A rental firm lends small first-person-view racing aircraft to clubs and beginners, who fly them over grass and gravel in dry weather and hit gates, posts and the ground many times a day. It needs a ready-built 5-inch racing quadcopter that its own staff can repair at the trackside. Broken arms are the usual damage, so they must be cheap and quick to change.

Hirers bring no parts. The firm supplies the battery, strap and action camera, and keeps shared spares whose interfaces are fixed:

- four-cell pack, 14.8 V, 1.5 Ah, 180 g, with XT60 plug, strapped on
- action camera on the usual three-prong hinge: 3 mm prongs, 3.2 mm gaps, M5 bolt
- 19 mm wide pilot's camera with M2 side holes
- control boards held by M3 screws on a 30.5 mm square
- motors with four M3 screws on a 16 mm circle
- 5-inch propellers with 5 mm bore and M5 nut
- video antenna with SMA thread

| Need | Target or limit |
|---|---|
| Volume | 3,000 a year |
| Purchase price, without battery | 260 euros at most |
| Spare arm | 4 euros at most |
| Mass, without battery and action camera | 450 g at most |
| Length and width, propellers turning | 310 x 340 mm at most |
| Static thrust | 12 N per rotor |
| Rotor speed at full power | 29,000 rpm |
| Action camera carried | up to 160 g |
| Flying time | 0.08 h at 220 W average |
| Pilot's camera angle | level to 45° up, set by hand |
| Arm change | 15 minutes, hand tools, no soldering |

---

**What the brief asks of the structure**

Four rotors at 12 N lift 48 N. With the battery, an action camera and an estimated 400 g of aircraft, the take-off mass is 0.740 kg, so thrust is 48 / (0.740 × 9.81) = 6.6 times the weight. Each arm carries 12 N upward at its motor, and crashes on top of that.

**1. Rotor pattern: wider than long**

The size limit leaves 210 x 180 mm between the axes of 130 mm propellers. I use 180 x 150 mm. A square pattern on the same 234 mm diagonal puts each axis 82.8 mm from the middle line, so the tips come within 17.8 mm of it and strike the antenna holder on the tail, which reaches out to 19.4 mm. The wide pattern moves the tips out to 25 mm. Front and rear tips then pass each other at 20 mm.

On 173 x 144 mm the arms would be 5 mm shorter, but the tips would pass only about 2 mm from the antenna holder. Here they pass at 5.6 mm, and the arms' bend sets that. A motor that full thrust lifts by 3 mm leans inward by 1.5 × 3 / 80 = 0.056 rad. The blades turn 24 mm above the arm's middle, so they come 1.4 mm inward along the arm, which is 1.0 mm nearer the holder. An arm breaks at about five times that load, with the tips some 5 mm nearer.

**2. Four loose arms instead of a one-piece frame**

A one-piece frame has fewer screws, but one broken arm scraps it all. Here the four roots lie between two 2.5 mm plates, around a central key. Each root is forked round its board screw, so the arm slides out while the boards stay in. The arm is flat, so the same piece turned over serves the other diagonal, and the firm stocks one spare.

**3. Phenolic laminate instead of carbon**

Carbon sheet would be stiffer, but the price of the aircraft and of its spare arm decides for phenolic laminate. The arm is 5 mm thick. Just outside the root, 80 mm from the motor axis, it is 11 mm wide: 12 × 80 / (11 × 5² / 6) gives 21 MPa, against a bending strength of about 100 MPa. The price is flex: with a modulus of 7 GPa, full thrust lifts the motor 2 to 3 mm. Whether the flight controller can be tuned to that must be shown in flight; if not, the arm must be thicker.

**4. Motor and propeller: torque against need**

- **Speed.** The winding gives 2,450 rpm/V. At 29,000 rpm the back voltage is 11.8 V, which leaves 3 V of the pack's 14.8 V for resistance.
- **Torque.** The constant is 9.55 / 2,450 = 0.0039 N m/A, so 0.17 N m takes 44 A. I estimate that the propeller needs up to 0.15 N m at full speed. The motor gives 0.17 N m at its peak and 0.10 N m lasting, so full power is for seconds.
- **Bearings.** Two 4 x 9 x 4 mm ball bearings carry the rotor. An O-ring under the lower one preloads them with an estimated 15 N. While new, that exceeds the 12 N of thrust and keeps the shaft's shoulder seated. But rubber relaxes, and a fifth less would let it lift, so the aged preload must be measured and the squeeze set to suit.
- **Rotor.** A steel ring with a 1.2 mm wall closes the magnets' flux. The aluminium bell centres it and is open to cool the winding.
- **Propeller.** It is moulded in polycarbonate. The roots lie in line with the blades' centrifugal pull, so this hardly bends them. The estimated root stress is 36 MPa, against a yield of 62 MPa. Fatigue at the 0.7 mm root radius isn't in that sum and must be worked out.

**5. Boards in a tower, battery on top**

Speed controller, flight controller and video transmitter share four M3 screws on the 30.5 mm square. Side by side they would need a longer body. The transmitter's heat sink ends 36.6 mm above the ground, so 25 mm standoffs put the top plate 2.9 mm above it. A battery underneath would take every landing, so it lies on a foam pad on the top plate. An insulating sheet separates the speed controller from the nuts below.

**6. Nose and cameras**

Two milled 7075 sides hold the pilot's camera. A fixed wedge for each angle would be one more loose part to rent out. Instead, 4 mm silicone dampers squeezed into 3.2 mm gaps hold the tilt by friction, estimated at 0.25 N m. If the 7.7 g camera's centre lies 8 mm ahead of its pivot, a 100 g jolt gives only 0.0077 × 981 × 0.008 = 0.06 N m. A second screw in a curved slot stops the tilt at 0° and 45°.

The action camera's prongs are soft TPU on their own 2 mm plate. Metal sleeves 3.6 mm long in the 4 mm base let the screws clamp firmly and squeeze it by a tenth.

**7. Ground contact**

Nylon skids under the motors stand 7 mm high and keep the lowest screw heads 2.3 mm off flat ground. The motor screws clamp through aluminium sleeves, so the plastic can't creep and loosen them.

**Making at 3,000 a year**

- Arms, key and plates: routed from sheet, with no tool to pay for.
- Cage sides: milled and tapped. Motor bases and bells: turned, then milled. Flux rings: turned. Shafts: turned, hardened and ground.
- Mount spacers and sleeves: turned from bar.
- Propellers, skids, wire covers, action camera mount and antenna holder: moulded, with draft. The volume carries the moulds, where printing would cost time on every piece.
- Battery pad and insulator: die-cut. Dampers: laser-cut. Antenna tubes: sawn from nylon tube.
- Controllers: printed boards, assembled by reflow.
- Bought: wound stators, magnets, bearings, cameras, radio parts, plug, standoffs and screws.

**Wiring**

Three phase wires run along each arm under a cover and reach their pads from the inside of the board. The two battery leads are tied to the right standoff just behind the boards, which takes the pull of unplugging and keeps them out of the propeller. The camera's lead lies in an S, which gives slack for the tilt. The receiver's five-way plug can't enter the transmitter's four-way socket.

**Assembly**

1. Lay key and arms on the bottom plate, close with the middle plate, and fit screws and standoffs.
2. Build and balance the motors; screw them on through the skids.
3. Fit insulator and speed controller, solder the wires, stick on the covers.
4. Add flight controller, transmitter and receiver.
5. Fit the camera between its sides, then this cage, then the tail holder with its socket.
6. Close with the top plate; add pad, action camera mount and antennas.
7. Test without propellers, then fit them.

To change an arm, unplug the pack, peel off the arm's wire cover, take out the four motor screws and let the motor hang on its wires. Remove one side screw and one standoff screw, loosen the board screws, and slide the arm out.

**Check against the brief**

| Target | Verdict |
|---|---|
| Volume | Suits the processes chosen |
| Price; spare arm | Not costed, which must be done before release; served by phenolic laminate, one arm for all corners, and moulded small parts |
| 450 g | To be weighed: estimate 400 g, above my own allowance of 346 g |
| 310 x 340 mm | Met: 280 x 310 mm, including the video antenna |
| 12 N, 29,000 rpm | To be tested |
| 160 g action camera | To be tested in flight |
| 0.08 h at 220 W | To be tested: needs 17.6 Wh of the pack's 22.2 Wh |
| 0 to 45° | Met between the stops; the lens clears the top plate by 0.8 mm at 45° |
| Arm in 15 minutes | No soldering needed; time to be tested |
| Fixed interfaces | Met: 30.5 mm board square, 16 mm motor circle, 5 mm propeller bore with M5 nut, 19 mm camera with M2 screws, 3 mm prongs with 3.2 mm gaps and M5 bolt, SMA, XT60 |

Weak spots, all still open and to be settled before release:

- The lens stands up to 2 mm proud of its cage, so a square frontal hit reaches it. The cage's front must come forward by more than that.
- By estimate, propeller tips clear the tail holder by some 0.6 mm while an arm only bends; bending one until it breaks must confirm this, or the holder must be narrower. Once an arm has broken, it can still swing a turning propeller into the holder, and a blade that strikes can break and fly off. The firm must be asked whether nets shield its pilots; if not, it must put them up.
- The plug is rated at 60 A, so the firmware allows 180 A for 5 s and then 60 A. A pack would last only 68 s at 80 A, but that is still a third above the rating. The lower limit costs speed on long straights, and the plug's heating in repeated bursts must still be tested; if it overheats, the 5 s must be cut.
- There is no fuse or main switch. Arming and failsafe stop the motors, but not a short. Racing aircraft fly without a fuse, because one that blows in flight drops them, so after a crash the pilot must disarm and pull the plug before anything else. The firm must be asked whether beginners can be relied on for that; if not, its staff must do it.

design.py (build123d, millimetres) builds the pieces and their assembly, and ends with product, the parts list, where each made piece names the folder of its shop programs. Its other words: bodies: what moves as one, the first standing still; joins: how the copies of a body hold; joints: a tree, each at 0 in the pose drawn; holds_by: the pair that keeps a setting, or hand, or load; stops: copies that meet at the end of a range; cables: drawn only; order: each copy with the way it comes from, and how far; show: about six seconds of the product at work; in_place: wound, tied or threaded where it sits; yearly: how many are made in a year; spec: the ratings, loads, sizes and flows of such a product; drives: what moves each axis; tools: tool points with their payload; balances: it walks, flies, swims or balances; tolerances: datums, sizes and fits that matter, by piece. Part 1 of 2:

FILE: design.py
"""5-inch FPV racing quadcopter. The nose points to -y, the aircraft's left to +x."""
import math

from build123d import *


# ---- Rotor pattern
MOTOR_X, MOTOR_Y = 90, 75  # the tips pass the antenna holder at 5.6, which is more than an arm's bend takes up
ARM_L = math.hypot(MOTOR_X, MOTOR_Y)
ARM_ANGLE = math.degrees(math.atan2(MOTOR_Y, MOTOR_X))
# name: side in x, side in y, sense of rotation about +z, angle of the first blade
ROTORS = {"front left": (1, -1, -1, 76), "front right": (-1, -1, 1, 109),
          "rear right": (-1, 1, -1, 115), "rear left": (1, 1, 1, 69)}

# ---- Thicknesses, and the levels that they give
SKID_H, ARM_T, DECK_T, TOP_T, STANDOFF_L, PAD_T, SPACER_L, MOUNT_T = 7, 5, 2.5, 2, 25, 3, 2, 4
Z_BOTTOM = SKID_H - DECK_T
Z_ARM_TOP = SKID_H + ARM_T
Z_DECK = Z_ARM_TOP + DECK_T
Z_TOP = Z_DECK + STANDOFF_L
Z_PAD = Z_TOP + TOP_T
Z_MOUNT_PLATE = Z_PAD + SPACER_L
Z_MOUNT = Z_MOUNT_PLATE + TOP_T

# ---- Screws and their places
M3, M3_CLEAR, M3_WIDE, M3_CORE, M2, M2_CLEAR = 3, 3.2, 3.4, 2.5, 2, 2.2
WASHER_D, WASHER_T = 6, 0.5  # ISO 7092, M3
PRESS_NUT_HOLE, PRESS_NUT_H, NUT_H = 4.2, 1.5, 2.4
STACK_PITCH = 30.5  # the standard 30.5 x 30.5 flight stack
SIDE_SCREW_X = 20.5
POST_X, POST_Y, TAIL_Y = 15, 28.5, 78
CAGE_X, CAGE_TOP_Y, CAGE_FOOT_Y = 14, -78, -73
STACK_AT = [(a * STACK_PITCH / 2, b * STACK_PITCH / 2) for b in (-1, 1) for a in (1, -1)]
SIDE_AT = [(SIDE_SCREW_X, 0), (-SIDE_SCREW_X, 0)]
POSTS_AT = [(a * POST_X, y) for y in (-POST_Y, POST_Y, TAIL_Y) for a in (1, -1)]
CAGE_FEET_AT = [(CAGE_X, CAGE_FOOT_Y), (-CAGE_X, CAGE_FOOT_Y)]
MOUNT_AT = [(CAGE_X, CAGE_TOP_Y), (-CAGE_X, CAGE_TOP_Y)] + POSTS_AT[:2]
STANDOFF_D, STANDOFF_THREAD, SPACER_D, EDGE_BREAK = 5, 8, 7.5, 0.2
SLEEVE_D, SLEEVE_L = 4.5, 0.9 * MOUNT_T  # the mount's screws clamp through these, and squeeze it by a tenth
SKID_SLEEVE_D, SKID_SLEEVE_PRESS = 5, 0.08  # the motor screws clamp through these, and not through the skid's plastic

# ---- Arm, with x along it from the middle of the frame. Outlines are corners (x, y, radius).
KEY_R, KEY_PLAY, KEY_BORE, ROOT_GAP = 8, 0.2, 11, 0.1
ARM_SIDE = [(40, 5.5, 60), (70, 4.8, 200), (99.6, 5.5, 10), (106.6, 12, 4), (ARM_L - 1, 10.5, 20),
            (125.6, 11.8, 3), (131.6, 5.5, 10), (139.6, 4, 3.5)]
ARM_WINDOW = [(127.6, -4.2, 1.1), (137.1, 0, 1.1), (127.6, 4.2, 1.1)]
ROOT_LOBE = [(23, 26.5, 4), (19.5, 33, 4), (11, 33, 4), (10, 22, 6), (ROOT_GAP, 17, 1)]  # in the frame's x and y
FORK_MOUTH, FORK_SLOT_L = 8, 4  # the root slides off its stack screw, so the boards stay in when an arm is changed
ROOT_FLANK = [(25, ROOT_GAP, 0.5), (26, 14, 16)]
MOTOR_PCD, SHAFT_RELIEF_D = 16, 7  # the standard 16 mm motor foot

# ---- Plates: the half on +x, from nose to tail
WAIST = [(20, -25, 4), (26.5, -17, 3), (25, -6, 30), (25, 6, 30), (26.5, 17, 3), (20, 25, 4)]
BOTTOM_HALF = [(5, -74.5, 14), (12, -79, 4), (17.5, -79, 3.5), (17.5, -69, 12), (15.5, -55, 40), (19.5, -33, 10),
               *WAIST, (19.5, 33, 4), (11, 33, 3), (8, 27, 5)]
BOTTOM_WINDOW = [(-8, -68, 3), (8, -68, 3), (5, -46, 3), (-5, -46, 3)]
CENTRE_WINDOW_D = 14  # lightens the bottom and middle plates, and leaves the key's rim between them
MIDDLE_HALF = [(8, -27, 5), (12, -33, 3), (19.5, -33, 4), *WAIST, (19.5, 34, 6), (14, 45, 12), (14, 60, 12),
               (19, 69, 8), (19, 82.5, 4), (11, 82.5, 4), (7, 71, 5)]
MIDDLE_WINDOW = [(-8, 21, 3), (8, 21, 3), (7, 35, 3), (-7, 35, 3)]
TOP_HALF = [(5, -72, 8), (10, -77, 6), (10.5, -82.5, 3), (18, -82.5, 3.8), (17, -68, 30), (17, -40, 30), (19.5, -POST_Y, 8),
            (16, -16, 20), (16, 16, 20), (19.5, POST_Y, 8), (15.5, 41, 20), (15.5, 66, 16), (19, 75, 4), (19, 82, 3.5),
            (11.5, 82, 3.5), (9, 77.5, 4)]
TOP_WINDOWS = [[(3.5, -21, 1.2), (9.5, -21, 1.2), (8.5, -4, 1.2), (4.5, -11, 3)],
               [(4.5, 4, 1.2), (9, 12, 3), (9, 23, 1.5), (4.5, 23, 1.5)],
               [(6, 33, 1.6), (9.4, 33, 1.6), (9.4, 50, 1.6), (6, 50, 1.6)],
               [(9, 55, 1.2), (9, 72, 1.2), (2.5, 72, 1.2), (2.5, 63, 3)]]
TOP_NOSE_WINDOW = [(-10, -67, 4), (10, -67, 4), (10, -31, 4), (-10, -31, 4)]
PAD_HALF = [(15, 7, 8), (15, 24.5, 0.8), (11.3, 25.5, 2.5), (11.3, 31.5, 2.5), (15, 32.5, 0.8), (14.5, 50, 60), (15, 64, 20),
            (16.5, 73.5, 1), (10, 74.5, 5)]
PAD_TIP = (0, -16, 3)
PAD_WINDOWS = [[(3.5, -3, 0.8), (9.5, 11, 8), (9.5, 21.5, 2.5), (3.5, 21.5, 2.5)],
               [(6.1, 32, 1.5), (9.3, 32, 1.5), (9.3, 48, 1.5), (6.1, 48, 1.5)],
               [(9, 52, 0.8), (9, 70, 1), (2.3, 70, 1), (2.3, 62, 3)]]
MOUNT_NOSE = [(5, -74, 9), (10, -77.5, 4), (11, -82.3, 2.8), (18.3, -82.3, 4)]
MOUNT_TAIL = [(19.3, -30, 4), (19.3, -24.2, 3.5), (12.5, -24.2, 5), (6, -29, 14)]
MOUNT_PLATE_HALF = [*MOUNT_NOSE, (17.5, -74, 8), (15.5, -66, 30), (15.5, -40, 20), *MOUNT_TAIL]
MOUNT_PLATE_WINDOW = [(-9, -69, 4), (9, -69, 4), (9, -34, 4), (-9, -34, 4)]
MOUNT_HALF = [*MOUNT_NOSE, (18, -75, 6), (10.5, -55, 55), *MOUNT_TAIL]

# ---- Camera cage, corners (y, z, radius), and the 19 mm micro camera
CAGE_T, PIVOT_Y, PIVOT_Z, LOCK_R = 5, -69.5, 26, 4.8
CAGE_WEB_T, CAGE_THREAD_L = 2.6, 6
TILT, TILT_MAX = 25, 45
CAGE_OUTLINE = [(-77.5, SKID_H, 0.5), (-69, SKID_H, 0.5), (-68.5, 12, 4), (-62.3, 20, 4), (-62.3, 35.4, 2),
                (-72, Z_TOP, 0.5), (-82.5, Z_TOP, 1.5), (-85, 29, 18), (-83.5, 17, 18)]
CAGE_WINDOWS = [[(-81.3, 33.5, 1.1), (-73.8, 33.5, 1.1), (-73.5, 30.8, 1.1), (-82, 30, 1.1)],
                [(-82.2, 28.4, 1.1), (-73.5, 29.3, 1.1), (-73, 24, 1.1), (-79.8, 16.5, 1.1), (-81.6, 21, 6)],
                [(-78.6, 15.2, 1.1), (-71.8, 22.5, 1.1), (-67.5, 18.5, 1.1), (-71, 13, 1.1), (-77.4, 13, 1.1)],
                [(-71.3, 37, 1.1), (-64.2, 34, 1.1), (-64.6, 31, 1.1), (-68.8, 29, 1.1), (-71.3, 30.5, 1.1)]]
CAGE_RELIEF = [(-78, 12.6, 2.1), (-56, 12.6, 2.1), (-56, 44, 2.1), (-74, 44, 2.1), (-74, 33.9, 1), (-81.8, 33.9, 2.1),
               (-82.7, 29, 16), (-81.6, 18.5, 16)]
CAMERA_W, CAMERA_FRONT, CAMERA_BACK, LENS_D, LENS_FRONT, CAMERA_THREAD_L = 19, 4.5, 8, 14, 16, 5
CAMERA_BOSS_D, CAMERA_BOSS_L, LENS_THREAD, LENS_THREAD_L = 16.6, 3.5, 12, 4  # the standard M12 x 0.5 lens mount
DAMPER_GAP = CAGE_X - CAGE_WEB_T / 2 - CAMERA_W / 2
DAMPER_T, DAMPER_W, DAMPER_HOLE = 4, 7, 3  # free sizes; squeezed by a fifth, the pair holds the tilt with 0.25 N m

# ---- Action camera mount: the standard three prongs and M5 bolt
PRONG_T, PRONG_GAP, PRONG_R, PRONG_Y, PRONG_Z, PRONG_BORE = 3, 3.2, 7, -56.5, 59, 5.2
PRONG_FOOT = (-72, -36)
NUT_BOSS_X, NUT_BOSS_R, CHEEK_X, MOUNT_BLEND = -11, 6.2, 9.5, 1.2
M5, M5_NUT_AF, M5_NUT_H, NUT_GRIP = 5, 8, 4.7, 0.4  # ISO 4032; its pocket is as deep as the nut and tight on it
DRAFT, BORE_DRAFT, SHUT_OFF = 1, 0.7, 4

# ---- Antenna holder and antennas
HOLDER_Z, HOLDER_RING_Z, HOLDER_RING_D, HOLDER_WEB_T = 28, 31, 8.5, 2.5
HOLDER_GAP, HOLDER_SEAT_W = 8.8, 11.5  # the gap lets the socket in; the seat takes an 8 mm nut driver
HOLDER_CORE_AT, HOLDER_CORE_D = (8.5, 80.5), 4
# The socket has the standard two-hole SMA flange, which lies tight in a slot and so can't turn with the antenna
FLANGE_L, FLANGE_W, FLANGE_T, FLANGE_PITCH, FLANGE_SLOT_DEPTH, SMA_AF = 16, 5.7, 1.65, 12.2, 3, 8
SMA_AT, SMA_LEAN, SMA_HOLE, SMA_THREAD, SMA_TAIL = (0, 89, 33.5), 45, 6.5, 6.35, 8  # SMA bulkhead, 1/4-36
TUBE_AT, TUBE_BACK, TUBE_OUT = (8.8, 85.5, 30), 28, 15
TUBE_D, TUBE_BORE, TUBE_L, CAP_D, CAP_L = 3, 1.8, 84, 4.2, 15
SOFT_GRIP = 0.3  # the holes of the holder and of the caps are about this much under their posts and tubes

# ---- Skid and wire cover
SKID_FLANGE, SKID_L, SKID_W, RUNNER_L, RUNNER_T = 2, 22, 22, 12, 2.2
COVER_FROM, COVER_L, COVER_W, COVER_H, COVER_FOOT_W, COVER_WALL, COVER_BEVEL = 35, 67.6, 8.2, 4, 9.6, 1, 1
COVER_NOSE_L, COVER_FLARE, COVER_BEAD_W, COVER_BEAD_H = 7, 1.4, 1.2, 0.4  # beyond a bead, the nose widens to the motor

# ---- Motor 2306.5, 12 teeth and 14 poles; heights from the top of the arm
BELL_D, BELL_H, RING_Z, RING_H = 29, 18, 4.8, 8.5
RING_T = 1.2  # the iron behind the magnets, thick enough to close their flux without saturating
RING_BORE = BELL_D - 2 * RING_T
STATOR_D, STATOR_H, STATOR_Z, STATOR_BORE, TEETH, COIL_END = 23, 6.5, 5.6, 11, 12, 1.5
TOOTH_W = 2.2  # wide enough to carry a magnet's flux without saturating
AIR_GAP, POLES, MAGNET_W, MAGNET_H, GLUE_GAP = 0.2, 14, 4, 6.5, 0.03
COMB_H, COMB_SLOT_W, RING_PRESS = 2, MAGNET_W + 0.1, 0.02  # the bell's spigot centres the ring; its teeth space the magnets
PUTTY_ARC, PUTTY_T, PUTTY_H = 4, 0.8, 3
BASE_D, BASE_T, BASE_SHOULDER_D, BASE_SLOT_W, BASE_SLOT_R, BASE_WEB_BORE = 22, 3, 12.6, 5.8, 7, 7.6
BEARING_D, BEARING_BORE, BEARING_W, BEARING_Z = 9, 4, 4, (2.5, 9.5)  # 684
INNER_RING_D, SHIELD_BORE, BALL_PCD, BALL_D, BALL_PLAY = 5.6, 5.9, 6.5, 1.6, 0.03
POST_H = BEARING_Z[1] + BEARING_W
SHAFT_D, SHAFT_TOP, SHAFT_THREAD_L, SHOULDER_D, SHOULDER_T, COLLAR_D, COLLAR_T = 5, 31, 7.5, 5.5, 0.3, 6.5, 0.5
SHAFT_PRESS, BEARING_GLUE, LEAD_IN = 0.03, 0.02, 0.3
JOURNAL_D, PROP_SEAT_D = BEARING_BORE - 0.01, SHAFT_D - 0.02  # the bearings and the propeller slide on by hand
CORD_D, CORD_SQUEEZE = 1, 0.2  # an O-ring 4 x 1 under the lower bearing preloads both with about 15 N
SHAFT_END, SHAFT_BORE, SHAFT_BORE_L = BEARING_Z[0] - CORD_D + CORD_SQUEEZE, 2, 16
END_SCREW, END_THREAD_L, END_CORE, END_CORE_L = 2.5, 6, 2.05, 7.5
SPIGOT_Z, SPIGOT_BORE, BELL_RIM_Z, BELL_HUB_D = STATOR_Z + MAGNET_H, 25, 15.2, 13
BELL_UNDER = POST_H + SHOULDER_T + COLLAR_T
BELL_WINDOWS = 6
BELL_INNER_WINDOW = [(7, -2.9, 1.1), (13, 0, 1.1), (7, 2.9, 1.1)]
BELL_OUTER_WINDOW = [(7.8, 0, 1.1), (11.8, -4.5, 1.1), (12.5, 0, 8), (11.8, 4.5, 1.1)]

# ---- Propeller 5 x 4.3 x 3
HUB_D, HUB_H, HUB_BLEND, BLADES, CAMBER, ROOT_BLEND = 13, 7, 0.5, 3, 0.04, 0.7
# The root lies in line with the blade's centrifugal pull, which then stretches it and hardly bends it
# radius, y and z of the middle of the chord, chord, angle, thickness
BLADE = [(4.5, 0.5, 3.7, 7.8, 18, 3.2), (8, 0.4, 3.8, 10.4, 23, 2.8), (13, 0.4, 3.8, 13.8, 29, 2), (20, 0.3, 4, 15.4, 27.5, 1.8),
         (30, -0.7, 3.7, 14.2, 25, 1.5), (40, -1.5, 3.6, 11.8, 22.5, 1.3), (50, -1.4, 3.6, 9.5, 18.5, 1.2), (58, -1, 3.5, 7.2, 16.5, 1.1),
         (62.5, -0.6, 3.4, 5.3, 15.5, 1.1), (65, 0.4, 3.2, 3.2, 15, 0.7)]
BLADE_NOSE = [(0, 0), (0.012, 0.33), (0.05, 0.64), (0.13, 0.9), (0.28, 1)]  # share of the chord, share of the thickness
BLADE_BACK = [(0.4, 0.25), (0.75, 0.7), (1, 1)]  # share of the way from the crest to the tail, share of the thinning
TAIL_T, TAIL_WEDGE, TAIL_SHARE, TRAILING_EDGE = 1.05, 16, 0.45, 0.4
PROP_NUT_H = 6

# ---- Stack
BOARD_T, BOARD_HOLE, GROMMET_D, GROMMET_SHORT, GROMMET_LONG = 1.6, 4, 6, 1.5, 3.25  # grommets are drawn as their nuts squeeze them
ESC_HALF = [(21.5, -20, 3), (21.5, 20, 3), (10.5, 20, 1), (10.5, 25, 1.5)]
ESC_PAD_X, ESC_PADS_Y, ESC_PAD_W, SOLDER_H, BATTERY_PAD = 19.5, (2, 6, 10), 3.2, 2.8, (6.5, 22)
CAPACITOR_D, CAPACITOR_L, CAPACITOR_PITCH, CAPACITOR_Y, CAPACITOR_PAD_Y = 10, 20, 5, 27, 22.5
FC_W, FC_SOCKET_X, FC_CAMERA_X, VTX_T, SINK_H = 37, 5.5, 9.4, 1, 3
# The insulator lies under the whole board, between two spacers on each stack screw: 0.5 over the side screws' tips and nuts,
# and 1 under the transistors, which is more than the grommets give
INSULATOR_T, STACK_SPACER_L = 0.5, 0.5
Z_INSULATOR = Z_DECK + PRESS_NUT_H + STACK_SPACER_L
Z_ESC = Z_INSULATOR + INSULATOR_T + STACK_SPACER_L + GROMMET_SHORT
Z_FC = Z_ESC + BOARD_T + 2 * GROMMET_LONG
Z_STACK_NUT = Z_FC + BOARD_T + GROMMET_SHORT
Z_VTX = Z_STACK_NUT + NUT_H
RECEIVER_AT, TAPE_T, CAPACITOR_TAPE = (-3, 59), 1, (6, 10)
Z_CAPACITOR = Z_DECK + TAPE_T + CAPACITOR_D / 2
SOCKET_AT, SOCKET_SIZE, SOCKET_PITCH, SOCKET_BOARD, SOCKET_TAIL = (8.5, -36.5), (5.5, 6, 3.7), 1.5, (8, 10, 0.8), 2
Z_SOCKET = SKID_H + TAPE_T + SOCKET_BOARD[2]
CAMERA_LOOP_Y, CAMERA_LOOP_Z = (-51, -45), (22, 16)  # the slack in the camera's lead
# The standard XT60 has plus at its square end, its own -x, and minus at its bevelled end
PLUG_AT, PLUG_TURN, PLUG_PITCH, PLUG_COVER_H = (-25, 31, 71), 38, 7.2, 11
# A tie holds both battery leads to the rear right standoff: it takes the pull of unplugging, and keeps them out of the propeller
LEAD_D, LEAD_RISE, TIE_W, TIE_T, TIE_Z = 4, 30, 2.5, 1.1, 30
TIE_LEAN = (90 - LEAD_RISE) / 2

UP = (Align.CENTER, Align.CENTER, Align.MIN)
DOWN = (Align.CENTER, Align.CENTER, Align.MAX)


def outline(corners):
    """A face from corners (x, y, radius), each rounded by a true arc."""
    ends = []
    for before, (x, y, radius), after in zip(corners[-1:] + corners[:-1], corners, corners[1:] + corners[:1]):
        corner = Vector(x, y)
        a, b = ((Vector(*p[:2]) - corner).normalized() for p in (before, after))
        half = math.acos(max(-1, min(1, a.dot(b)))) / 2
        if not radius or half > 1.569:
            ends.append((corner, None, corner))
            continue
        reach = radius / math.tan(half)
        crown = corner + (a + b).normalized() * (radius / math.sin(half) - radius)
        ends.append((corner + a * reach, crown, corner + b * reach))
    edges = []
    for (start, crown, end), following in zip(ends, ends[1:] + ends[:1]):
        if crown is not None:
            edges.append(Edge.make_three_point_arc(start, crown, end))
        edges.append(Edge.make_line(end, following[0]))
    face = Face(Wire(edges))
    return face if face.normal_at().Z > 0 else -face


def mirrored(corners):
    return [(-x, y, r) for x, y, r in reversed(corners)]


def whole(half):
    return outline(half + mirrored(half))


def in_pairs(windows):
    return [outline(side) for window in windows for side in (window, mirrored(window))]


def on_arm(x, y, *rest):
    """A place in the frame's x and y, in the coordinates of the rear left arm."""
    turned = Vector(x, y).rotate(Axis.Z, -ARM_ANGLE)
    return (turned.X, turned.Y, *rest)


def half_section(points):
    """The section (radius, z) of a round piece."""
    return Plane.XZ * outline([(*p, 0)[:3] for p in points])


def drafted(face, height, angle=DRAFT):
    """A prism on the face whose sides lean in."""
    return Solid.extrude_taper(face, face.normal_at() * height, angle)


def core_pin(top_d, height):
    """A moulded bore, wider below."""
    return Solid.make_cone(top_d / 2 + height * math.tan(math.radians(BORE_DRAFT)), top_d / 2, height)


# ---------------------------------------------------------------- frame

def arm_outline():
    key_x, key_y = (KEY_R / f(math.radians(ARM_ANGLE)) for f in (math.cos, math.sin))
    root_start = [(key_x * (1 - ROOT_GAP / key_y), ROOT_GAP, 1)] + ROOT_FLANK
    root_end = ROOT_LOBE + [(ROOT_GAP, key_y * (1 - ROOT_GAP / key_x), 1)]
    x, y = on_arm(*STACK_AT[2])
    prong = [(KEY_R, FORK_MOUTH / 2, 1), (x - FORK_SLOT_L, M3_WIDE / 2, 5), (x + M3_WIDE / 2, M3_WIDE / 2, M3 / 2)]
    fork = [(u, y + v, r) for u, v, r in prong] + [(u, y - v, r) for u, v, r in prong[::-1]]
    return outline([on_arm(*c) for c in root_start] + [(u, -v, r) for u, v, r in ARM_SIDE[1:]] + ARM_SIDE[::-1]
                   + [on_arm(*c) for c in root_end] + fork)


def make_arm():
    with BuildPart() as arm:
        extrude(arm_outline(), ARM_T)
        extrude(outline(ARM_WINDOW), ARM_T, mode=Mode.SUBTRACT)
        with Locations(on_arm(POST_X, POST_Y), on_arm(SIDE_SCREW_X, 0)):
            Hole(M3_CLEAR / 2)
        with Locations((ARM_L, 0)):
            Hole(SHAFT_RELIEF_D / 2)
            with PolarLocations(MOTOR_PCD / 2, 4, 45):
                Hole(M3_CLEAR / 2)
    return arm.part


def make_centre_key():
    x, y = ((KEY_R - KEY_PLAY) / f(math.radians(ARM_ANGLE)) for f in (math.cos, math.sin))
    with BuildPart() as key:
        extrude(outline([(x, 0, 1.5), (0, y, 1.5), (-x, 0, 1.5), (0, -y, 1.5)]), ARM_T)
        Hole(KEY_BORE / 2)
    return key.part


def make_bottom_plate():
    with BuildPart() as plate:
        extrude(whole(BOTTOM_HALF), DECK_T)
        extrude(outline(BOTTOM_WINDOW), DECK_T, mode=Mode.SUBTRACT)
        Hole(CENTRE_WINDOW_D / 2)
        with Locations(*STACK_AT, *SIDE_AT, *POSTS_AT[:4], *CAGE_FEET_AT):
            Hole(M3_CLEAR / 2)
    return plate.part


def make_middle_plate():
    with BuildPart() as plate:
        extrude(whole(MIDDLE_HALF), DECK_T)
        extrude(outline(MIDDLE_WINDOW), DECK_T, mode=Mode.SUBTRACT)
        Hole(CENTRE_WINDOW_D / 2)
        with Locations(*POSTS_AT):
            Hole(M3_CLEAR / 2)
        with Locations(*STACK_AT, *SIDE_AT):
            Hole(PRESS_NUT_HOLE / 2)
    return plate.part


def make_top_plate():
    with BuildPart() as plate:
        extrude(whole(TOP_HALF), TOP_T)
        extrude(in_pairs(TOP_WINDOWS) + [outline(TOP_NOSE_WINDOW)], TOP_T, mode=Mode.SUBTRACT)
        with Locations(*MOUNT_AT, *POSTS_AT[2:]):
            Hole(M3_CLEAR / 2)
    return plate.part


def make_mount_plate():
    with BuildPart() as plate:
        extrude(whole(MOUNT_PLATE_HALF), TOP_T)
        extrude(outline(MOUNT_PLATE_WINDOW), TOP_T, mode=Mode.SUBTRACT)
        with Locations(*MOUNT_AT):
            Hole(M3_CLEAR / 2)
    return plate.part


def make_battery_pad():
    with BuildPart() as pad:
        extrude(outline([PAD_TIP] + PAD_HALF + mirrored(PAD_HALF)), PAD_T)
        extrude(in_pairs(PAD_WINDOWS), PAD_T, mode=Mode.SUBTRACT)
    return pad.part


def make_insulator():
    with BuildPart() as sheet:
        extrude(whole(ESC_HALF), INSULATOR_T)
        with Locations(*STACK_AT):
            Hole(M3_WIDE / 2)
    return sheet.part


def lock_place(tilt, radius=LOCK_R):
    """(y, z) of the camera's lock screw at that tilt."""
    return PIVOT_Y + radius * math.cos(math.radians(tilt)), PIVOT_Z - radius * math.sin(math.radians(tilt))


def lock_slot():
    """The ends of this slot stop the tilt."""
    play = math.degrees((M2_CLEAR - M2) / 2 / LOCK_R)
    with BuildSketch() as slot:
        SlotArc(Edge.make_three_point_arc(*(lock_place(t) for t in (play, TILT_MAX / 2, TILT_MAX - play))), M2_CLEAR)
    return slot.face()


def make_cage_side():
    """Lies flat: its x is the frame's y, its y the frame's z."""
    with BuildPart() as side:
        extrude(outline(CAGE_OUTLINE), CAGE_T)
        extrude([outline(window) for window in CAGE_WINDOWS], CAGE_T, mode=Mode.SUBTRACT)
        for z in (0, (CAGE_T + CAGE_WEB_T) / 2):  # behind the hoop it thins to a web
            extrude(Plane.XY.offset(z) * outline(CAGE_RELIEF), (CAGE_T - CAGE_WEB_T) / 2, mode=Mode.SUBTRACT)
        with Locations((PIVOT_Y, PIVOT_Z)):
            Hole(M2_CLEAR / 2)
        extrude(lock_slot(), CAGE_T, dir=(0, 0, 1), mode=Mode.SUBTRACT)
        with Locations(Location((CAGE_TOP_Y, Z_TOP, CAGE_T / 2), (90, 0, 0)), Location((CAGE_FOOT_Y, SKID_H, CAGE_T / 2), (-90, 0, 0))):
            Cylinder(M3 / 2, CAGE_THREAD_L + 1, align=UP, mode=Mode.SUBTRACT)
    return side.part


def make_mount_spacer():
    with BuildPart() as spacer:
        Cylinder(SPACER_D / 2, SPACER_L, align=UP)
        Hole(M3_CLEAR / 2)
    return spacer.part


def make_mount_sleeve():
    with BuildPart() as sleeve:
        Cylinder(SLEEVE_D / 2, SLEEVE_L, align=UP)
        Hole(M3_CLEAR / 2)
    return sleeve.part


def make_skid():
    """Its top face, z = 0, lies under the arm."""
    x, y = SKID_L / 2, SKID_W / 2
    lean = SKID_H * math.tan(math.radians(DRAFT))
    with BuildPart() as skid:
        extrude(outline([(-x, -y, 3), (x, -y, 3), (x, y, 3), (-x, y, 3)]), -SKID_FLANGE)
        for side in (1, -1):
            with BuildSketch(Plane.XY.offset(-SKID_FLANGE)) as root:
                with Locations((0, side * (y - RUNNER_T / 2))):
                    Rectangle(SKID_L - 6, RUNNER_T)
            with BuildSketch(Plane.XY.offset(-SKID_H)) as sole:
                with Locations((0, side * (y - RUNNER_T / 2))):
                    Rectangle(RUNNER_L, RUNNER_T - 2 * lean)
            loft()
        Hole(SHAFT_RELIEF_D / 2)
        with PolarLocations(MOTOR_PCD / 2, 4, 45):
            Hole((SKID_SLEEVE_D - SKID_SLEEVE_PRESS) / 2)
    return skid.part


def cover_section(x, wider=0, proud=0):
    """Across the cover at x: a bevelled channel on two feet."""
    foot, side, wall, lean = COVER_FOOT_W / 2 + wider, COVER_W / 2 + wider, COVER_WALL, 0.1
    top, ceiling, bevel = COVER_H + proud, COVER_H - wall, COVER_BEVEL
    outside = [(side - wall + 2 * lean, 0, 0), (foot, 0, 0), (foot, wall, 0), (side + proud + lean, wall, 0),
               (side + proud, top - bevel, 0), (side + proud - bevel, top, 0)]
    inside = [(side - wall + lean, ceiling - 0.4 * bevel, 0), (side - wall - 0.3 * bevel, ceiling, 0)]
    return Plane.YZ.offset(x) * outline(outside + mirrored(outside) + mirrored(inside[::-1]) + inside[::-1])


def make_wire_cover():
    neck = COVER_L - COVER_NOSE_L
    with BuildPart() as cover:
        extrude(cover_section(0), neck, dir=(1, 0, 0))
        extrude(cover_section(neck - COVER_BEAD_W, proud=COVER_BEAD_H), COVER_BEAD_W, dir=(1, 0, 0))
        loft([cover_section(neck), cover_section(COVER_L, COVER_FLARE)], ruled=True)
    return cover.part


def prong_profile(radius, front, rear):
    """A round head on a flared foot, in the frame's y and in z from the underside of the mount."""
    top, slope = PRONG_Z - Z_MOUNT + radius, 0.3
    return outline([(front, 1, 0), (rear, 1, 0), (rear, MOUNT_T, 0), (PRONG_Y + radius + 2.5, MOUNT_T + 2, 5),
                    (PRONG_Y + radius - slope, top, radius - 0.2), (PRONG_Y - radius + slope, top, radius - 0.2),
                    (PRONG_Y - radius - slope, MOUNT_T + 2, 5), (front, MOUNT_T, 0)])


def make_action_camera_mount():
    pitch, height = PRONG_T + PRONG_GAP, PRONG_Z - Z_MOUNT + PRONG_R
    lean = height * math.tan(math.radians(0.6))
    outer = pitch + PRONG_T / 2
    bolt = Plane.YZ * Location((PRONG_Y, PRONG_Z - Z_MOUNT))
    with BuildPart() as mount:
        extrude(Plane.YZ * prong_profile(PRONG_R, *PRONG_FOOT), 2 * pitch, both=True)
        with BuildSketch(Plane.XZ):
            with Locations((-pitch, 0), (0, 0), (pitch, 0)):
                Trapezoid(PRONG_T + lean, height + 1, 89.4, align=(Align.CENTER, Align.MIN))
        extrude(amount=100, both=True, mode=Mode.INTERSECT)
        # a cheek stiffens the left prong, and the right one carries the boss for the nut
        cheek = [(outer - 1, 1, 0), (CHEEK_X, 1, 0), (CHEEK_X, MOUNT_T, 0), (outer - 0.2, height - 2, 0), (outer - 1, height - 2, 0)]
        add(Solid.extrude(Plane.XZ * outline(cheek), (0, -100, 0))
            & Solid.extrude(Plane.YZ * prong_profile(PRONG_R - 0.3, PRONG_FOOT[0] + 0.5, PRONG_FOOT[1] - 0.5), (2 * CHEEK_X, 0, 0)))
        boss = Solid.make_cone(NUT_BOSS_R, PRONG_R - 0.5, -NUT_BOSS_X - pitch)
        add(bolt * Pos(0, 0, NUT_BOSS_X) * boss.fillet(MOUNT_BLEND, boss.edges().group_by(Axis.Z)[0]))
        base = drafted(whole(MOUNT_HALF), MOUNT_T)
        add(base.fillet(MOUNT_BLEND, base.edges().group_by(Axis.Z)[-1]))
        with Locations(bolt):
            Cylinder(PRONG_BORE / 2, 4 * CHEEK_X, mode=Mode.SUBTRACT)
        with BuildSketch(Plane(bolt).offset(NUT_BOSS_X)):
            RegularPolygon((M5_NUT_AF - NUT_GRIP) / 2, 6, major_radius=False)
        extrude(amount=M5_NUT_H, mode=Mode.SUBTRACT)
        with Locations(*MOUNT_AT):
            Hole(SLEEVE_D / 2)
    return mount.part


SMA_PLACE = Location(SMA_AT, (-SMA_LEAN, 0, 0))
TUBE_PLACES = [Location((a * TUBE_AT[0], *TUBE_AT[1:]), (-TUBE_BACK, a * TUBE_OUT, 0)) for a in (1, -1)]


def holder_underside():
    """What lies under the holder: the step below its rings, the room behind its web, and the slot for the socket's flange."""
    ring = HOLDER_RING_D / 2
    web_y = SMA_AT[1] + SMA_AT[2] - HOLDER_RING_Z - (HOLDER_WEB_T + FLANGE_SLOT_DEPTH) * math.sqrt(2)
    _, peak_y, peak_z = (SMA_PLACE * Pos(0, -FLANGE_L / 2 - 0.3, -HOLDER_WEB_T)).position
    slot = [(peak_y - peak_z + HOLDER_Z, HOLDER_Z, 0), (peak_y + peak_z - HOLDER_Z, HOLDER_Z, 0), (peak_y, peak_z, 0)]
    step = [(TAIL_Y - 3 * ring, 0, 0), (TAIL_Y + 6 * ring, 0, 0), (TAIL_Y + 6 * ring, HOLDER_Z, 0), (TAIL_Y + ring + 0.5, HOLDER_Z, 0),
            (TAIL_Y + ring - 1, HOLDER_RING_Z, 0), (TAIL_Y - 3 * ring, HOLDER_RING_Z, 0)]
    rise, drop = 5.5, HOLDER_RING_Z - HOLDER_Z
    room = [(TAIL_Y - 2 * ring, HOLDER_Z, 0), (web_y + drop, HOLDER_Z, 0), (web_y - rise, HOLDER_RING_Z + rise, 0),
            (TAIL_Y - ring - 1, HOLDER_RING_Z + rise, 0)]
    hollows = []
    for profile, width, draft in ((room, HOLDER_GAP, SHUT_OFF), (slot, FLANGE_W, DRAFT)):
        with BuildPart() as hollow:
            extrude(Plane.YZ * outline(profile), width, both=True)
            with BuildSketch(Plane.XZ.offset(-TAIL_Y)):
                with Locations((0, HOLDER_Z)):
                    Trapezoid(width, Z_TOP - HOLDER_Z, 90 - draft, align=(Align.CENTER, Align.MIN))
            extrude(amount=30, both=True, mode=Mode.INTERSECT)
        hollows.append(hollow.part)
    with BuildPart() as under:
        extrude(Plane.YZ * outline(step), 2 * POST_X, both=True)
        add(hollows)
    return under.part


def holder_pins():
    """The holes for the standoffs, and two blind ones that core out the thick parts."""
    height = Z_TOP - HOLDER_Z
    return [*(Pos(x, y, HOLDER_Z) * core_pin(STANDOFF_D - 1.5 * SOFT_GRIP, height) for x, y in POSTS_AT[4:]),
            *(Pos(a * HOLDER_CORE_AT[0], HOLDER_CORE_AT[1], HOLDER_Z) * core_pin(HOLDER_CORE_D, height - HOLDER_WEB_T) for a in (1, -1))]


def make_holder_blank():
    """The antenna holder as moulded, drawn in its place on the tail."""
    ring = HOLDER_RING_D / 2
    half = [(9, TAIL_Y - 1.5, 3), (12.5, TAIL_Y - ring - 0.2, 3), (POST_X + ring + 0.2, TAIL_Y - ring - 0.2, ring),
            (POST_X + ring + 0.2, TAIL_Y + ring - 1, ring), (13.5, TAIL_Y + 7, 4), (13, TAIL_Y + 16, 3)]
    sma_top = SMA_AT[1] + SMA_AT[2]
    with BuildPart() as holder:
        add(drafted(Plane.XY.offset(HOLDER_Z) * whole(half), Z_TOP - HOLDER_Z))
        # the top falls away behind the top plate, and steeper between the tube sockets
        extrude(Plane.YZ * outline([(TAIL_Y + 5, Z_TOP, 0), (TAIL_Y + 18, Z_TOP - 7, 0), (TAIL_Y + 18, Z_TOP, 0)]), 2 * POST_X,
                both=True, mode=Mode.SUBTRACT)
        seat = [(sma_top - Z_TOP, Z_TOP, 0), (sma_top - HOLDER_Z - 1.5, HOLDER_Z + 1.5, 0), (TAIL_Y + 18, HOLDER_Z + 1.5, 0),
                (TAIL_Y + 18, Z_TOP, 0)]
        flanks = [(HOLDER_SEAT_W / 2, HOLDER_Z, 0), (HOLDER_SEAT_W / 2 + 0.2, Z_TOP, 0)]
        add(Solid.extrude(Plane.YZ.offset(-POST_X) * outline(seat), (2 * POST_X, 0, 0))
            & Solid.extrude(Plane.XZ.offset(-TAIL_Y) * whole(flanks), (0, 20, 0)), mode=Mode.SUBTRACT)
        add(holder_underside(), mode=Mode.SUBTRACT)
        add(holder_pins(), mode=Mode.SUBTRACT)
    return holder.part


def make_antenna_holder():
    with BuildPart() as holder:
        add(make_holder_blank())
        with Locations(SMA_PLACE):
            Cylinder(SMA_HOLE / 2, 2 * SMA_TAIL, mode=Mode.SUBTRACT)
        with Locations(*TUBE_PLACES):
            Cylinder((TUBE_D - SOFT_GRIP) / 2, CAP_L, align=UP, mode=Mode.SUBTRACT)
            Cylinder(TUBE_BORE / 2, CAP_L, mode=Mode.SUBTRACT)
    return holder.part


def make_antenna_tube():
    with BuildPart() as tube:
        Cylinder(TUBE_D / 2, TUBE_L, align=UP)
        Hole(TUBE_BORE / 2)
    return tube.part


def make_camera_damper():
    with BuildPart() as damper:
        with BuildSketch():
            SlotCenterPoint((LOCK_R / 2, 0), (0, 0), DAMPER_W)
        extrude(amount=DAMPER_T)
        with Locations((0, 0), (LOCK_R, 0)):
            Hole(DAMPER_HOLE / 2)
    return damper.part


# ---------------------------------------------------------------- motor and propeller

# Sections as (radius, z), each from its upper end downward
BASE_POST, BASE_SEAT = STATOR_BORE / 2 - GLUE_GAP, (BEARING_D + BEARING_GLUE) / 2
BASE_OUTSIDE = [(BASE_POST - LEAD_IN, POST_H), (BASE_POST, POST_H - LEAD_IN), (BASE_POST, STATOR_Z), (BASE_SHOULDER_D / 2, STATOR_Z),
                (BASE_SHOULDER_D / 2, BASE_T), (BASE_D / 2 - 0.5, BASE_T), (BASE_D / 2, BASE_T - 0.5), (BASE_D / 2, 0)]
BASE_UPPER_SEAT = [(BASE_SEAT + LEAD_IN, POST_H), (BASE_SEAT, POST_H - LEAD_IN), (BASE_SEAT, BEARING_Z[1]),
                   (BASE_WEB_BORE / 2, BEARING_Z[1])]
BASE_LOWER_SEAT = [(BASE_WEB_BORE / 2, BEARING_Z[0] + BEARING_W), (BASE_SEAT, BEARING_Z[0] + BEARING_W), (BASE_SEAT, LEAD_IN),
                   (BASE_SEAT + LEAD_IN, 0)]
BELL_SPIGOT, COMB_Z = (RING_BORE + RING_PRESS) / 2, SPIGOT_Z - COMB_H
BELL_OUTSIDE = [(BELL_HUB_D / 2, BELL_H), (BELL_D / 2 - 0.8, BELL_RIM_Z), (BELL_D / 2, BELL_RIM_Z - 0.8), (BELL_D / 2, RING_Z + RING_H)]
SHAFT_SEAT = (SHAFT_D + SHAFT_PRESS) / 2
SHAFT_UPPER = [(PROP_SEAT_D / 2 - 0.5, SHAFT_TOP), (PROP_SEAT_D / 2, SHAFT_TOP - 0.5), (PROP_SEAT_D / 2, BELL_H),
               (SHAFT_SEAT, BELL_H - LEAD_IN), (SHAFT_SEAT, BELL_UNDER), (COLLAR_D / 2, BELL_UNDER)]
SHAFT_LOWER = [(COLLAR_D / 2, POST_H + SHOULDER_T), (SHOULDER_D / 2, POST_H + SHOULDER_T), (SHOULDER_D / 2, POST_H),
               (JOURNAL_D / 2, POST_H), (JOURNAL_D / 2, SHAFT_END + LEAD_IN), (JOURNAL_D / 2 - LEAD_IN, SHAFT_END)]


def base_slot():
    """The phase wires leave through one of the four."""
    x, y = BASE_D / 2 + 3, BASE_SLOT_W / 2
    return outline([(BASE_SLOT_R, -y, 1.6), (x, -y, 1.6), (x, y, 1.6), (BASE_SLOT_R, y, 1.6)])


def make_motor_base():
    with BuildPart() as base:
        revolve(half_section(BASE_OUTSIDE + BASE_LOWER_SEAT[::-1] + BASE_UPPER_SEAT[::-1]))
        with BuildSketch():
            with PolarLocations(0, 4):
                add(base_slot())
        extrude(amount=BASE_T, mode=Mode.SUBTRACT)
        with PolarLocations(MOTOR_PCD / 2, 4, 45):
            Hole(M3 / 2)
    return base.part


def make_bell_top():
    bore = SHAFT_D / 2
    with BuildPart() as bell:
        revolve(half_section([(bore, BELL_H), *BELL_OUTSIDE, (BELL_SPIGOT, RING_Z + RING_H), (BELL_SPIGOT, COMB_Z + LEAD_IN),
                              (BELL_SPIGOT - LEAD_IN, COMB_Z), (SPIGOT_BORE / 2, COMB_Z), (SPIGOT_BORE / 2, BELL_UNDER),
                              (bore + LEAD_IN, BELL_UNDER), (bore, BELL_UNDER + LEAD_IN)]))
        with BuildSketch(Plane.XY.offset(COMB_Z)):
            with PolarLocations(RING_BORE / 2, POLES):
                Rectangle(4, COMB_SLOT_W)
        extrude(amount=COMB_H, mode=Mode.SUBTRACT)
        with BuildSketch():
            with PolarLocations(0, BELL_WINDOWS):
                add(outline(BELL_INNER_WINDOW))
            with PolarLocations(0, BELL_WINDOWS, 180 / BELL_WINDOWS):
                add(outline(BELL_OUTER_WINDOW))
        extrude(amount=BELL_H, mode=Mode.SUBTRACT)
    return bell.part


def make_flux_ring():
    with BuildPart() as ring:
        Cylinder(BELL_D / 2, RING_H, align=UP)
        Hole(RING_BORE / 2)
        chamfer(ring.edges().filter_by(GeomType.CIRCLE), EDGE_BREAK)
    return ring.part


def make_motor_shaft():
    with BuildPart() as shaft:
        revolve(half_section([(0, SHAFT_TOP), *SHAFT_UPPER, *SHAFT_LOWER, (0, SHAFT_END)]))
        with Locations((0, 0, SHAFT_TOP)):
            Cylinder(SHAFT_BORE / 2, SHAFT_BORE_L, align=DOWN, mode=Mode.SUBTRACT)
        with Locations((0, 0, SHAFT_END)):
            Cylinder(END_SCREW / 2, END_THREAD_L, align=UP, mode=Mode.SUBTRACT)
            Cylinder(END_CORE / 2, END_CORE_L, align=UP, mode=Mode.SUBTRACT)
    return shaft.part


def make_stator_core():
    with BuildPart() as core:
        with BuildSketch():
            Circle(STATOR_D / 2)
            Circle(STATOR_D / 2 - 0.8, mode=Mode.SUBTRACT)
            with PolarLocations(STATOR_D / 2, TEETH, 180 / TEETH):
                Rectangle(3, 1.4, mode=Mode.SUBTRACT)
            with PolarLocations(8.7, TEETH):
                Rectangle(4.8, TOOTH_W)
            Circle(6.8)
            Circle(STATOR_BORE / 2, mode=Mode.SUBTRACT)
        extrude(amount=STATOR_H)
    return core.part


def make_stator_winding():
    with BuildPart() as coil:
        for radius, width in ((7, 3.4), (10.3, 5)):
            with BuildSketch(Plane.YZ.offset(radius)):
                with Locations((0, STATOR_H / 2)):
                    RectangleRounded(width, STATOR_H + 2 * COIL_END, 1.4)
        loft()
        with Locations((8.7, 0, 0)):
            Box(4.8, TOOTH_W, STATOR_H, align=UP, mode=Mode.SUBTRACT)
    with BuildPart() as winding:
        with PolarLocations(0, TEETH):
            add(coil.part)
        revolve(half_section([(6.9, -1), (7.7, -1), (7.7, -0.2), (6.9, -0.2)]))  # the turns that cross from coil to coil
    return winding.part


def make_magnet():
    inner, outer = STATOR_D / 2 + AIR_GAP, RING_BORE / 2 - GLUE_GAP
    with BuildPart() as magnet:
        with BuildSketch():
            Circle(outer)
            Circle(inner, mode=Mode.SUBTRACT)
            Rectangle(BELL_D, MAGNET_W, align=(Align.MIN, Align.CENTER), mode=Mode.INTERSECT)
        extrude(amount=MAGNET_H)
    return magnet.part


def make_balancing_putty():
    """A dab between two magnets; the balancing machine says where, and how much."""
    inner, outer = RING_BORE / 2 - PUTTY_T, RING_BORE / 2
    with BuildPart() as dab:
        revolve(half_section([(inner, 0), (outer, 0), (outer, PUTTY_H), (inner, PUTTY_H)]), revolution_arc=PUTTY_ARC)
    return dab.part


def make_ring(outside, bore, height):
    """Washers and spacers."""
    with BuildPart() as ring:
        Cylinder(outside / 2, height, align=UP)
        Hole(bore / 2)
    return ring.part


def make_bearing_inner_ring():
    with BuildPart() as ring:
        add(make_ring(INNER_RING_D, BEARING_BORE, BEARING_W))
        with Locations((0, 0, BEARING_W / 2)):
            Torus(BALL_PCD / 2, BALL_D / 2 + BALL_PLAY, mode=Mode.SUBTRACT)
    return ring.part


def make_bearing_outer_ring():
    """With its shields, and the row of balls as one bead, which runs in the inner ring's raceway"""
    with BuildPart() as ring:
        add(make_ring(BEARING_D, SHIELD_BORE, BEARING_W))
        with Locations((0, 0, BEARING_W / 2)):
            Torus(BALL_PCD / 2, BALL_D / 2)
    return ring.part


def blade_depths(chord, thick):
    """The aerofoil as (share of the chord, thickness): a round nose, a long back, and a tail that runs out as a wedge."""
    crest, waist = BLADE_NOSE[-1][0], min(TAIL_T, 0.96 * thick)
    tail = 1 - min(TAIL_SHARE, (TAIL_T - TRAILING_EDGE) / (2 * math.tan(math.radians(TAIL_WEDGE / 2))) / chord)
    return [*((t, share * thick) for t, share in BLADE_NOSE),
            *((crest + (tail - crest) * t, thick - share * (thick - waist)) for t, share in BLADE_BACK),
            ((tail + 1) / 2, 0.55 * waist + 0.45 * TRAILING_EDGE), (1, TRAILING_EDGE)]


def blade_line(station, side):
    """Points along the top (1), the mean line (0) or the underside (-1) of a blade section."""
    radius, y, z, chord, angle, thick = station
    run, fall = chord * math.cos(math.radians(angle)), chord * math.sin(math.radians(angle))
    points = []
    for t, depth in blade_depths(chord, thick):
        rise = CAMBER * chord * 4 * t * (1 - t) + side * depth / 2
        points.append(Vector(radius, y + run * (t - 0.5), z + fall * (0.5 - t) + rise * chord / run))
    return points


def blade_section(station):
    """One curve round the nose, closed by the rounded trailing edge."""
    points = blade_line(station, 1)[:0:-1] + blade_line(station, -1)
    skin = Edge.make_spline(points, parameters=list(range(len(points))))
    return Face(Wire([skin, Edge.make_spline([skin @ 1, skin @ 0], tangents=[skin % 1, skin % 0])]))


def make_propeller_cw():
    with BuildPart() as blade:
        loft([blade_section(station) for station in BLADE])
    with BuildPart() as propeller:
        Cone(HUB_D / 2, HUB_D / 2 - HUB_H * math.tan(math.radians(DRAFT)), HUB_H, align=UP, rotation=(0, 0, 180 / BLADES))
        fillet(propeller.edges().sort_by(Axis.Z)[-1], HUB_BLEND)
        with PolarLocations(0, BLADES):
            add(blade.part)
        fillet(propeller.edges(Select.NEW), ROOT_BLEND)
        Hole(SHAFT_D / 2)  # reamed
    return propeller.part


def make_propeller_ccw():
    with BuildPart() as propeller:
        add(mirror(make_propeller_cw(), Plane.XZ, mode=Mode.PRIVATE))
    return propeller.part


# ---------------------------------------------------------------- boards

def make_speed_controller():
    with BuildPart() as board:
        extrude(whole(ESC_HALF), BOARD_T)
        with Locations(*STACK_AT):
            Hole(BOARD_HOLE / 2)
    return board.part


def make_flight_controller():
    with BuildPart() as board:
        extrude(whole([(FC_W / 2, -FC_W / 2, 3), (FC_W / 2, FC_W / 2, 3)]), BOARD_T)
        with Locations(*STACK_AT):
            Hole(BOARD_HOLE / 2)
    return board.part


# ---------------------------------------------------------------- bought parts

def make_button_screw(d, length):
    """ISO 7380."""
    head, height, key = {3: (5.7, 1.65, 2), 2.5: (4.7, 1.4, 1.5)}[d]
    with BuildPart() as screw:
        with BuildSketch(Plane.XZ):
            with BuildLine():
                Polyline((head / 5, height), (0, height), (0, -length), (0.38 * d, -length), (d / 2, 0.12 * d - length), (d / 2, 0),
                         (head / 2, 0), (head / 2, 0.25))
                RadiusArc((head / 2, 0.25), (head / 5, height), -0.55 * head)
            make_face()
        revolve()
        with BuildSketch(Plane.XY.offset(height)):
            RegularPolygon(key / 2, 6, major_radius=False)
        extrude(amount=-0.6 * height, mode=Mode.SUBTRACT)
    return screw.part


def make_camera_screw():
    """ISO 7045, M2 x 10."""
    with BuildPart() as screw:
        revolve(half_section([(0, -10), (0.76, -10), (1, -9.76), (1, 0), (2, 0), (2, 1.6, 0.85), (0, 1.6)]))
        with BuildSketch(Plane.XY.offset(1.6)):
            Rectangle(2, 0.5)
            Rectangle(0.5, 2)
        extrude(amount=-0.9, mode=Mode.SUBTRACT)
    return screw.part


def make_nut(across, height, thread):
    with BuildPart() as nut:
        with BuildSketch():
            RegularPolygon(across / 2, 6, major_radius=False)
        extrude(amount=height)
        revolve(half_section([(0, 0), (across / 2, 0), (0.6 * across, 0.06 * across), (0.6 * across, height - 0.06 * across),
                              (across / 2, height), (0, height)]), mode=Mode.INTERSECT)
        Hole(thread / 2)
    return nut.part


def make_press_nut():
    with BuildPart() as nut:
        Cylinder(6.3 / 2, PRESS_NUT_H, align=UP)
        Cylinder(PRESS_NUT_HOLE / 2, 0.9, align=DOWN)
        Hole(M3 / 2)
    return nut.part


def make_propeller_nut():
    """M5 flanged lock nut with a nylon insert."""
    with BuildPart() as nut:
        add(make_nut(8, 4.2, SHAFT_D))
        revolve(half_section([(0, 0), (5.5, 0), (5.5, 0.6), (3.9, 1.5), (3.9, PROP_NUT_H, 0.9), (0, PROP_NUT_H)]))
        Hole(SHAFT_D / 2)
    return nut.part

def make_standoff():
    """M3 x 25, tapped at both ends; its knurl is not drawn"""
    with BuildPart() as post:
        Cylinder(STANDOFF_D / 2, STANDOFF_L, align=UP)
        chamfer(post.edges().filter_by(GeomType.CIRCLE), EDGE_BREAK)
        Hole(M3_CORE / 2)
        with Locations((0, 0, 0), (0, 0, STANDOFF_L - STANDOFF_THREAD)):
            Cylinder(M3 / 2, STANDOFF_THREAD, align=UP, mode=Mode.SUBTRACT)
    return post.part


def make_preload_ring():
    with BuildPart() as ring:
        Torus((BEARING_BORE + CORD_D) / 2, CORD_D / 2)
    return ring.part


def make_grommet():
    groove, top, outer = GROMMET_SHORT + BOARD_T, GROMMET_SHORT + BOARD_T + GROMMET_LONG, GROMMET_D / 2
    with BuildPart() as grommet:
        revolve(half_section([(M3 / 2, 0), (outer, 0, 0.4), (outer, GROMMET_SHORT), (BOARD_HOLE / 2, GROMMET_SHORT),
                              (BOARD_HOLE / 2, groove),
                              (outer, groove), (outer, top, 0.4), (M3 / 2, top)]))
    return grommet.part


def make_camera_case():
    """The pivot is its x axis, and it looks along -y."""
    with BuildPart() as case:
        with BuildSketch(Plane.XZ.offset(-CAMERA_BACK)):
            RectangleRounded(CAMERA_W, CAMERA_W, 2.5)
        extrude(amount=CAMERA_BACK + CAMERA_FRONT)
        chamfer(case.edges().group_by(Axis.Y)[0], 1)
        with BuildSketch(Plane.XZ.offset(CAMERA_FRONT)):
            Circle(CAMERA_BOSS_D / 2)
        extrude(amount=CAMERA_BOSS_L)
        with BuildSketch(Plane.XZ.offset(CAMERA_FRONT + CAMERA_BOSS_L)):
            Circle(LENS_THREAD / 2)
        extrude(amount=-LENS_THREAD_L - 1, mode=Mode.SUBTRACT)
        with Locations(*[Location((a * CAMERA_W / 2, y, 0), (0, -a * 90, 0)) for a in (1, -1) for y in (0, LOCK_R)]):
            Cylinder(M2 / 2, CAMERA_THREAD_L, align=UP, mode=Mode.SUBTRACT)
    return case.part


def make_camera_lens():
    """M12 lens with its lock ring, along z from the case's boss."""
    length, rim = LENS_FRONT - CAMERA_FRONT - CAMERA_BOSS_L, LENS_D / 2
    with BuildPart() as lens:
        revolve(half_section([(0, -LENS_THREAD_L), (LENS_THREAD / 2, -LENS_THREAD_L), (LENS_THREAD / 2, 0),
                              (rim + 0.3, 0), (rim + 0.3, 1.5),
                              (6, 1.5), (6, 3.5), (rim, 4), (rim, length, 0.5),
                              (5.3, length), (4.8, length - 0.8), (3.5, length - 0.8), (3.5, length - 1.5), (0, length - 1.5)]))
    return lens.part


def make_lens_glass():
    with BuildPart() as glass:
        revolve(half_section([(0, 0), (3.5, 0), (3.5, 0.6), (2, 1.3, 6), (0, 1.3)]))
    return glass.part


def make_video_transmitter():
    edge, ear = STACK_PITCH / 2 + 2.8, STACK_PITCH / 2 - 3
    with BuildPart() as board:
        extrude(whole([(ear - 2, -ear - 2, 1), (ear, -edge, 1), (edge, -edge, 2.7), (edge, edge, 2.7), (ear, edge, 1),
                       (ear - 2, ear + 3, 1)]), VTX_T)
        with Locations(*STACK_AT):
            Hole(M3_CLEAR / 2)
    return board.part


def make_transmitter_sink():
    with BuildPart() as sink:
        with BuildSketch():
            RectangleRounded(32, 22, 2)
        extrude(amount=SINK_H)
        with Locations((0, 0, SINK_H)):
            with GridLocations(4, 1, 7, 1):
                Box(1.6, 22, SINK_H / 2, align=DOWN, mode=Mode.SUBTRACT)
    return sink.part


def make_receiver():
    with BuildPart() as receiver:
        Box(12, 18, 3.2, align=UP)
        fillet(receiver.edges().filter_by(Axis.Y), 1)
    return receiver.part


def make_tape(width, length):
    with BuildPart() as tape:
        Box(width, length, TAPE_T, align=UP)
    return tape.part


def make_camera_socket():
    """A three-way socket; its solder tails point to the camera."""
    with BuildPart() as socket:
        Box(*SOCKET_SIZE, align=UP)
        fillet(socket.edges().filter_by_position(Axis.Z, 0.1, SOCKET_SIZE[2]), 0.7)
        with Locations((0, -SOCKET_SIZE[1] / 2, 0)):
            with GridLocations(SOCKET_PITCH, 1, 3, 1):
                Box(0.6, SOCKET_TAIL, 0.6, align=(Align.CENTER, Align.MAX, Align.MIN))
    return socket.part


def make_socket_board():
    """Its origin lies under the socket."""
    with BuildPart() as board:
        with BuildSketch():
            with Locations((0, -SOCKET_TAIL)):
                RectangleRounded(*SOCKET_BOARD[:2], 1)
        extrude(amount=SOCKET_BOARD[2])
    return board.part


def make_capacitor():
    """Its axis is y; both leads are cranked up onto the pads of the speed controller."""
    reach, wire = CAPACITOR_Y - CAPACITOR_PAD_Y + 1, 0.4
    drop = Z_CAPACITOR - Z_ESC - BOARD_T - wire
    with BuildPart() as capacitor:
        Cylinder(CAPACITOR_D / 2, CAPACITOR_L, rotation=(-90, 0, 0), align=UP)
        fillet(capacitor.edges().filter_by(GeomType.CIRCLE), 0.6)
        for x in (CAPACITOR_PITCH / 2, -CAPACITOR_PITCH / 2):
            with BuildLine() as lead:
                FilletPolyline((x, 0, 0), (x, -0.5, 0), (x, -2, -drop), (x, -reach, -drop), radius=1)
            with BuildSketch(Plane.XZ):
                with Locations((x, 0)):
                    Circle(wire)
            sweep(path=lead.wire())
    return capacitor.part


def make_cable_tie():
    """It lies aslant round a standoff, at its origin, and both battery leads."""
    post, leads = (width / math.cos(math.radians(TIE_LEAN)) for width in (STANDOFF_D / 2, LEAD_D + 1.1))
    bundle = whole([(post - 0.6, 0.2 - STANDOFF_D / 2, 2.2), (leads, STANDOFF_D / 2 + LEAD_D / 4, 5),
                    (leads, STANDOFF_D / 2 + LEAD_D, 1.5)])
    with BuildPart() as tie:
        with BuildSketch():
            offset(bundle, TIE_T)
            with Locations((0, STANDOFF_D / 2 + LEAD_D)):
                Rectangle(4.5, 3.5, align=(Align.CENTER, Align.MIN))
            add(bundle, mode=Mode.SUBTRACT)
        extrude(amount=TIE_W / 2, both=True)
        Cylinder(STANDOFF_D / 2, STANDOFF_L, rotation=(0, TIE_LEAN, 0), mode=Mode.SUBTRACT)
    return tie.part


def make_solder_joint():
    """The bead that holds a phase wire's tinned end on its pad."""
    with BuildPart() as bead:
        Box(ESC_PAD_W, ESC_PAD_W - 0.4, SOLDER_H, align=UP)
        fillet(bead.edges().filter_by_position(Axis.Z, 0.1, SOLDER_H), 1.3)
    return bead.part


def xt60_section(width, depth):
    return outline([(-width / 2, -depth / 2, 0.6), (width / 2 - 2.4, -depth / 2, 0.6), (width / 2, 2.4 - depth / 2, 0.6),
                    (width / 2, depth / 2 - 2.4, 0.6), (width / 2 - 2.4, depth / 2, 0.6), (-width / 2, depth / 2, 0.6)])


def plug_tabs():
    """On both faces a tab of the plug reaches down into its cover."""
    tab = Plane.XZ * outline([(-3.5, 0, 0), (-2, -1.2, 0), (0, -1.2, 0), (1.5, 0, 0)])
    return [Solid.extrude(Pos(0, side * 3, 0) * tab, (0, side, 0)) for side in (1, -1)]


def make_battery_plug():
    tabs = plug_tabs()
    with BuildPart() as plug:
        extrude(xt60_section(15.5, 8), 15.5)
        extrude(Plane.XY.offset(7.5) * xt60_section(13.7, 6.4), 8, mode=Mode.SUBTRACT)
        with Locations((0, 0, 7.5)):
            with GridLocations(PLUG_PITCH, 1, 2, 1):
                Cylinder(1.75, 7, align=UP)
        with Locations((-1, 4, 3.5), (-1, -4, 3.5)):  # sunk grip panels
            Box(10.5, 1, 4.5, mode=Mode.SUBTRACT)
        add(tabs)
    return plug.part


def make_plug_cover():
    notches = [Pos(0, 0, PLUG_COVER_H) * tab for tab in plug_tabs()]
    with BuildPart() as cover:
        loft([xt60_section(13.6, 7), Plane.XY.offset(PLUG_COVER_H) * xt60_section(15.5, 8)], ruled=True)
        with GridLocations(PLUG_PITCH, 1, 2, 1):
            Hole(LEAD_D / 2 + 0.1)
        with Locations(*[(-0.8, side * 4, z) for side in (1, -1) for z in (1.8, 4.2, 6.6)]):  # grip grooves
            Box(9, 2, 1.3, mode=Mode.SUBTRACT)
        add(notches, mode=Mode.SUBTRACT)
    return cover.part


def make_antenna_socket():
    """SMA flange socket; z = 0 is the outer face of the holder's web."""
    with BuildPart() as socket:
        with BuildSketch(Plane.XY.offset(-HOLDER_WEB_T)):
            RectangleRounded(FLANGE_W, FLANGE_L, 1)
            with GridLocations(1, FLANGE_PITCH, 1, 2):
                Circle(1.3, mode=Mode.SUBTRACT)
        extrude(amount=-FLANGE_T)
        revolve(half_section([(0, -SMA_TAIL), (1.5, -SMA_TAIL), (1.5, -HOLDER_WEB_T), (SMA_THREAD / 2, -HOLDER_WEB_T),
                              (SMA_THREAD / 2, 7), (0, 7)]))
    return socket.part


def make_antenna_plug():
    with BuildPart() as plug:
        add(make_nut(SMA_AF, 6, SMA_THREAD))
        revolve(half_section([(0, 4.5), (3.7, 4.5), (3.7, 8), (2.6, 8.8), (0, 8.8)]))
    return plug.part


def make_video_antenna():
    with BuildPart() as antenna:
        revolve(half_section([(0, 0), (2.8, 0), (2.6, 12), (1.9, 17), (1.9, 34), (2.8, 35), (2.8, 39), (8, 39, 1),
                              (8, 50.5, 1.5), (0, 50.5)]))
    return antenna.part


def make_tube_cap():
    bore = (TUBE_D - SOFT_GRIP) / 2
    with BuildPart() as cap:
        revolve(half_section([(bore, 1 - CAP_L), (CAP_D / 2, 1 - CAP_L), (CAP_D / 2, 1, 1.8), (0, 1), (0, 0), (bore, 0)]))
    return cap.part


# ---------------------------------------------------------------- places

FLIP = Rot(180, 0, 0)
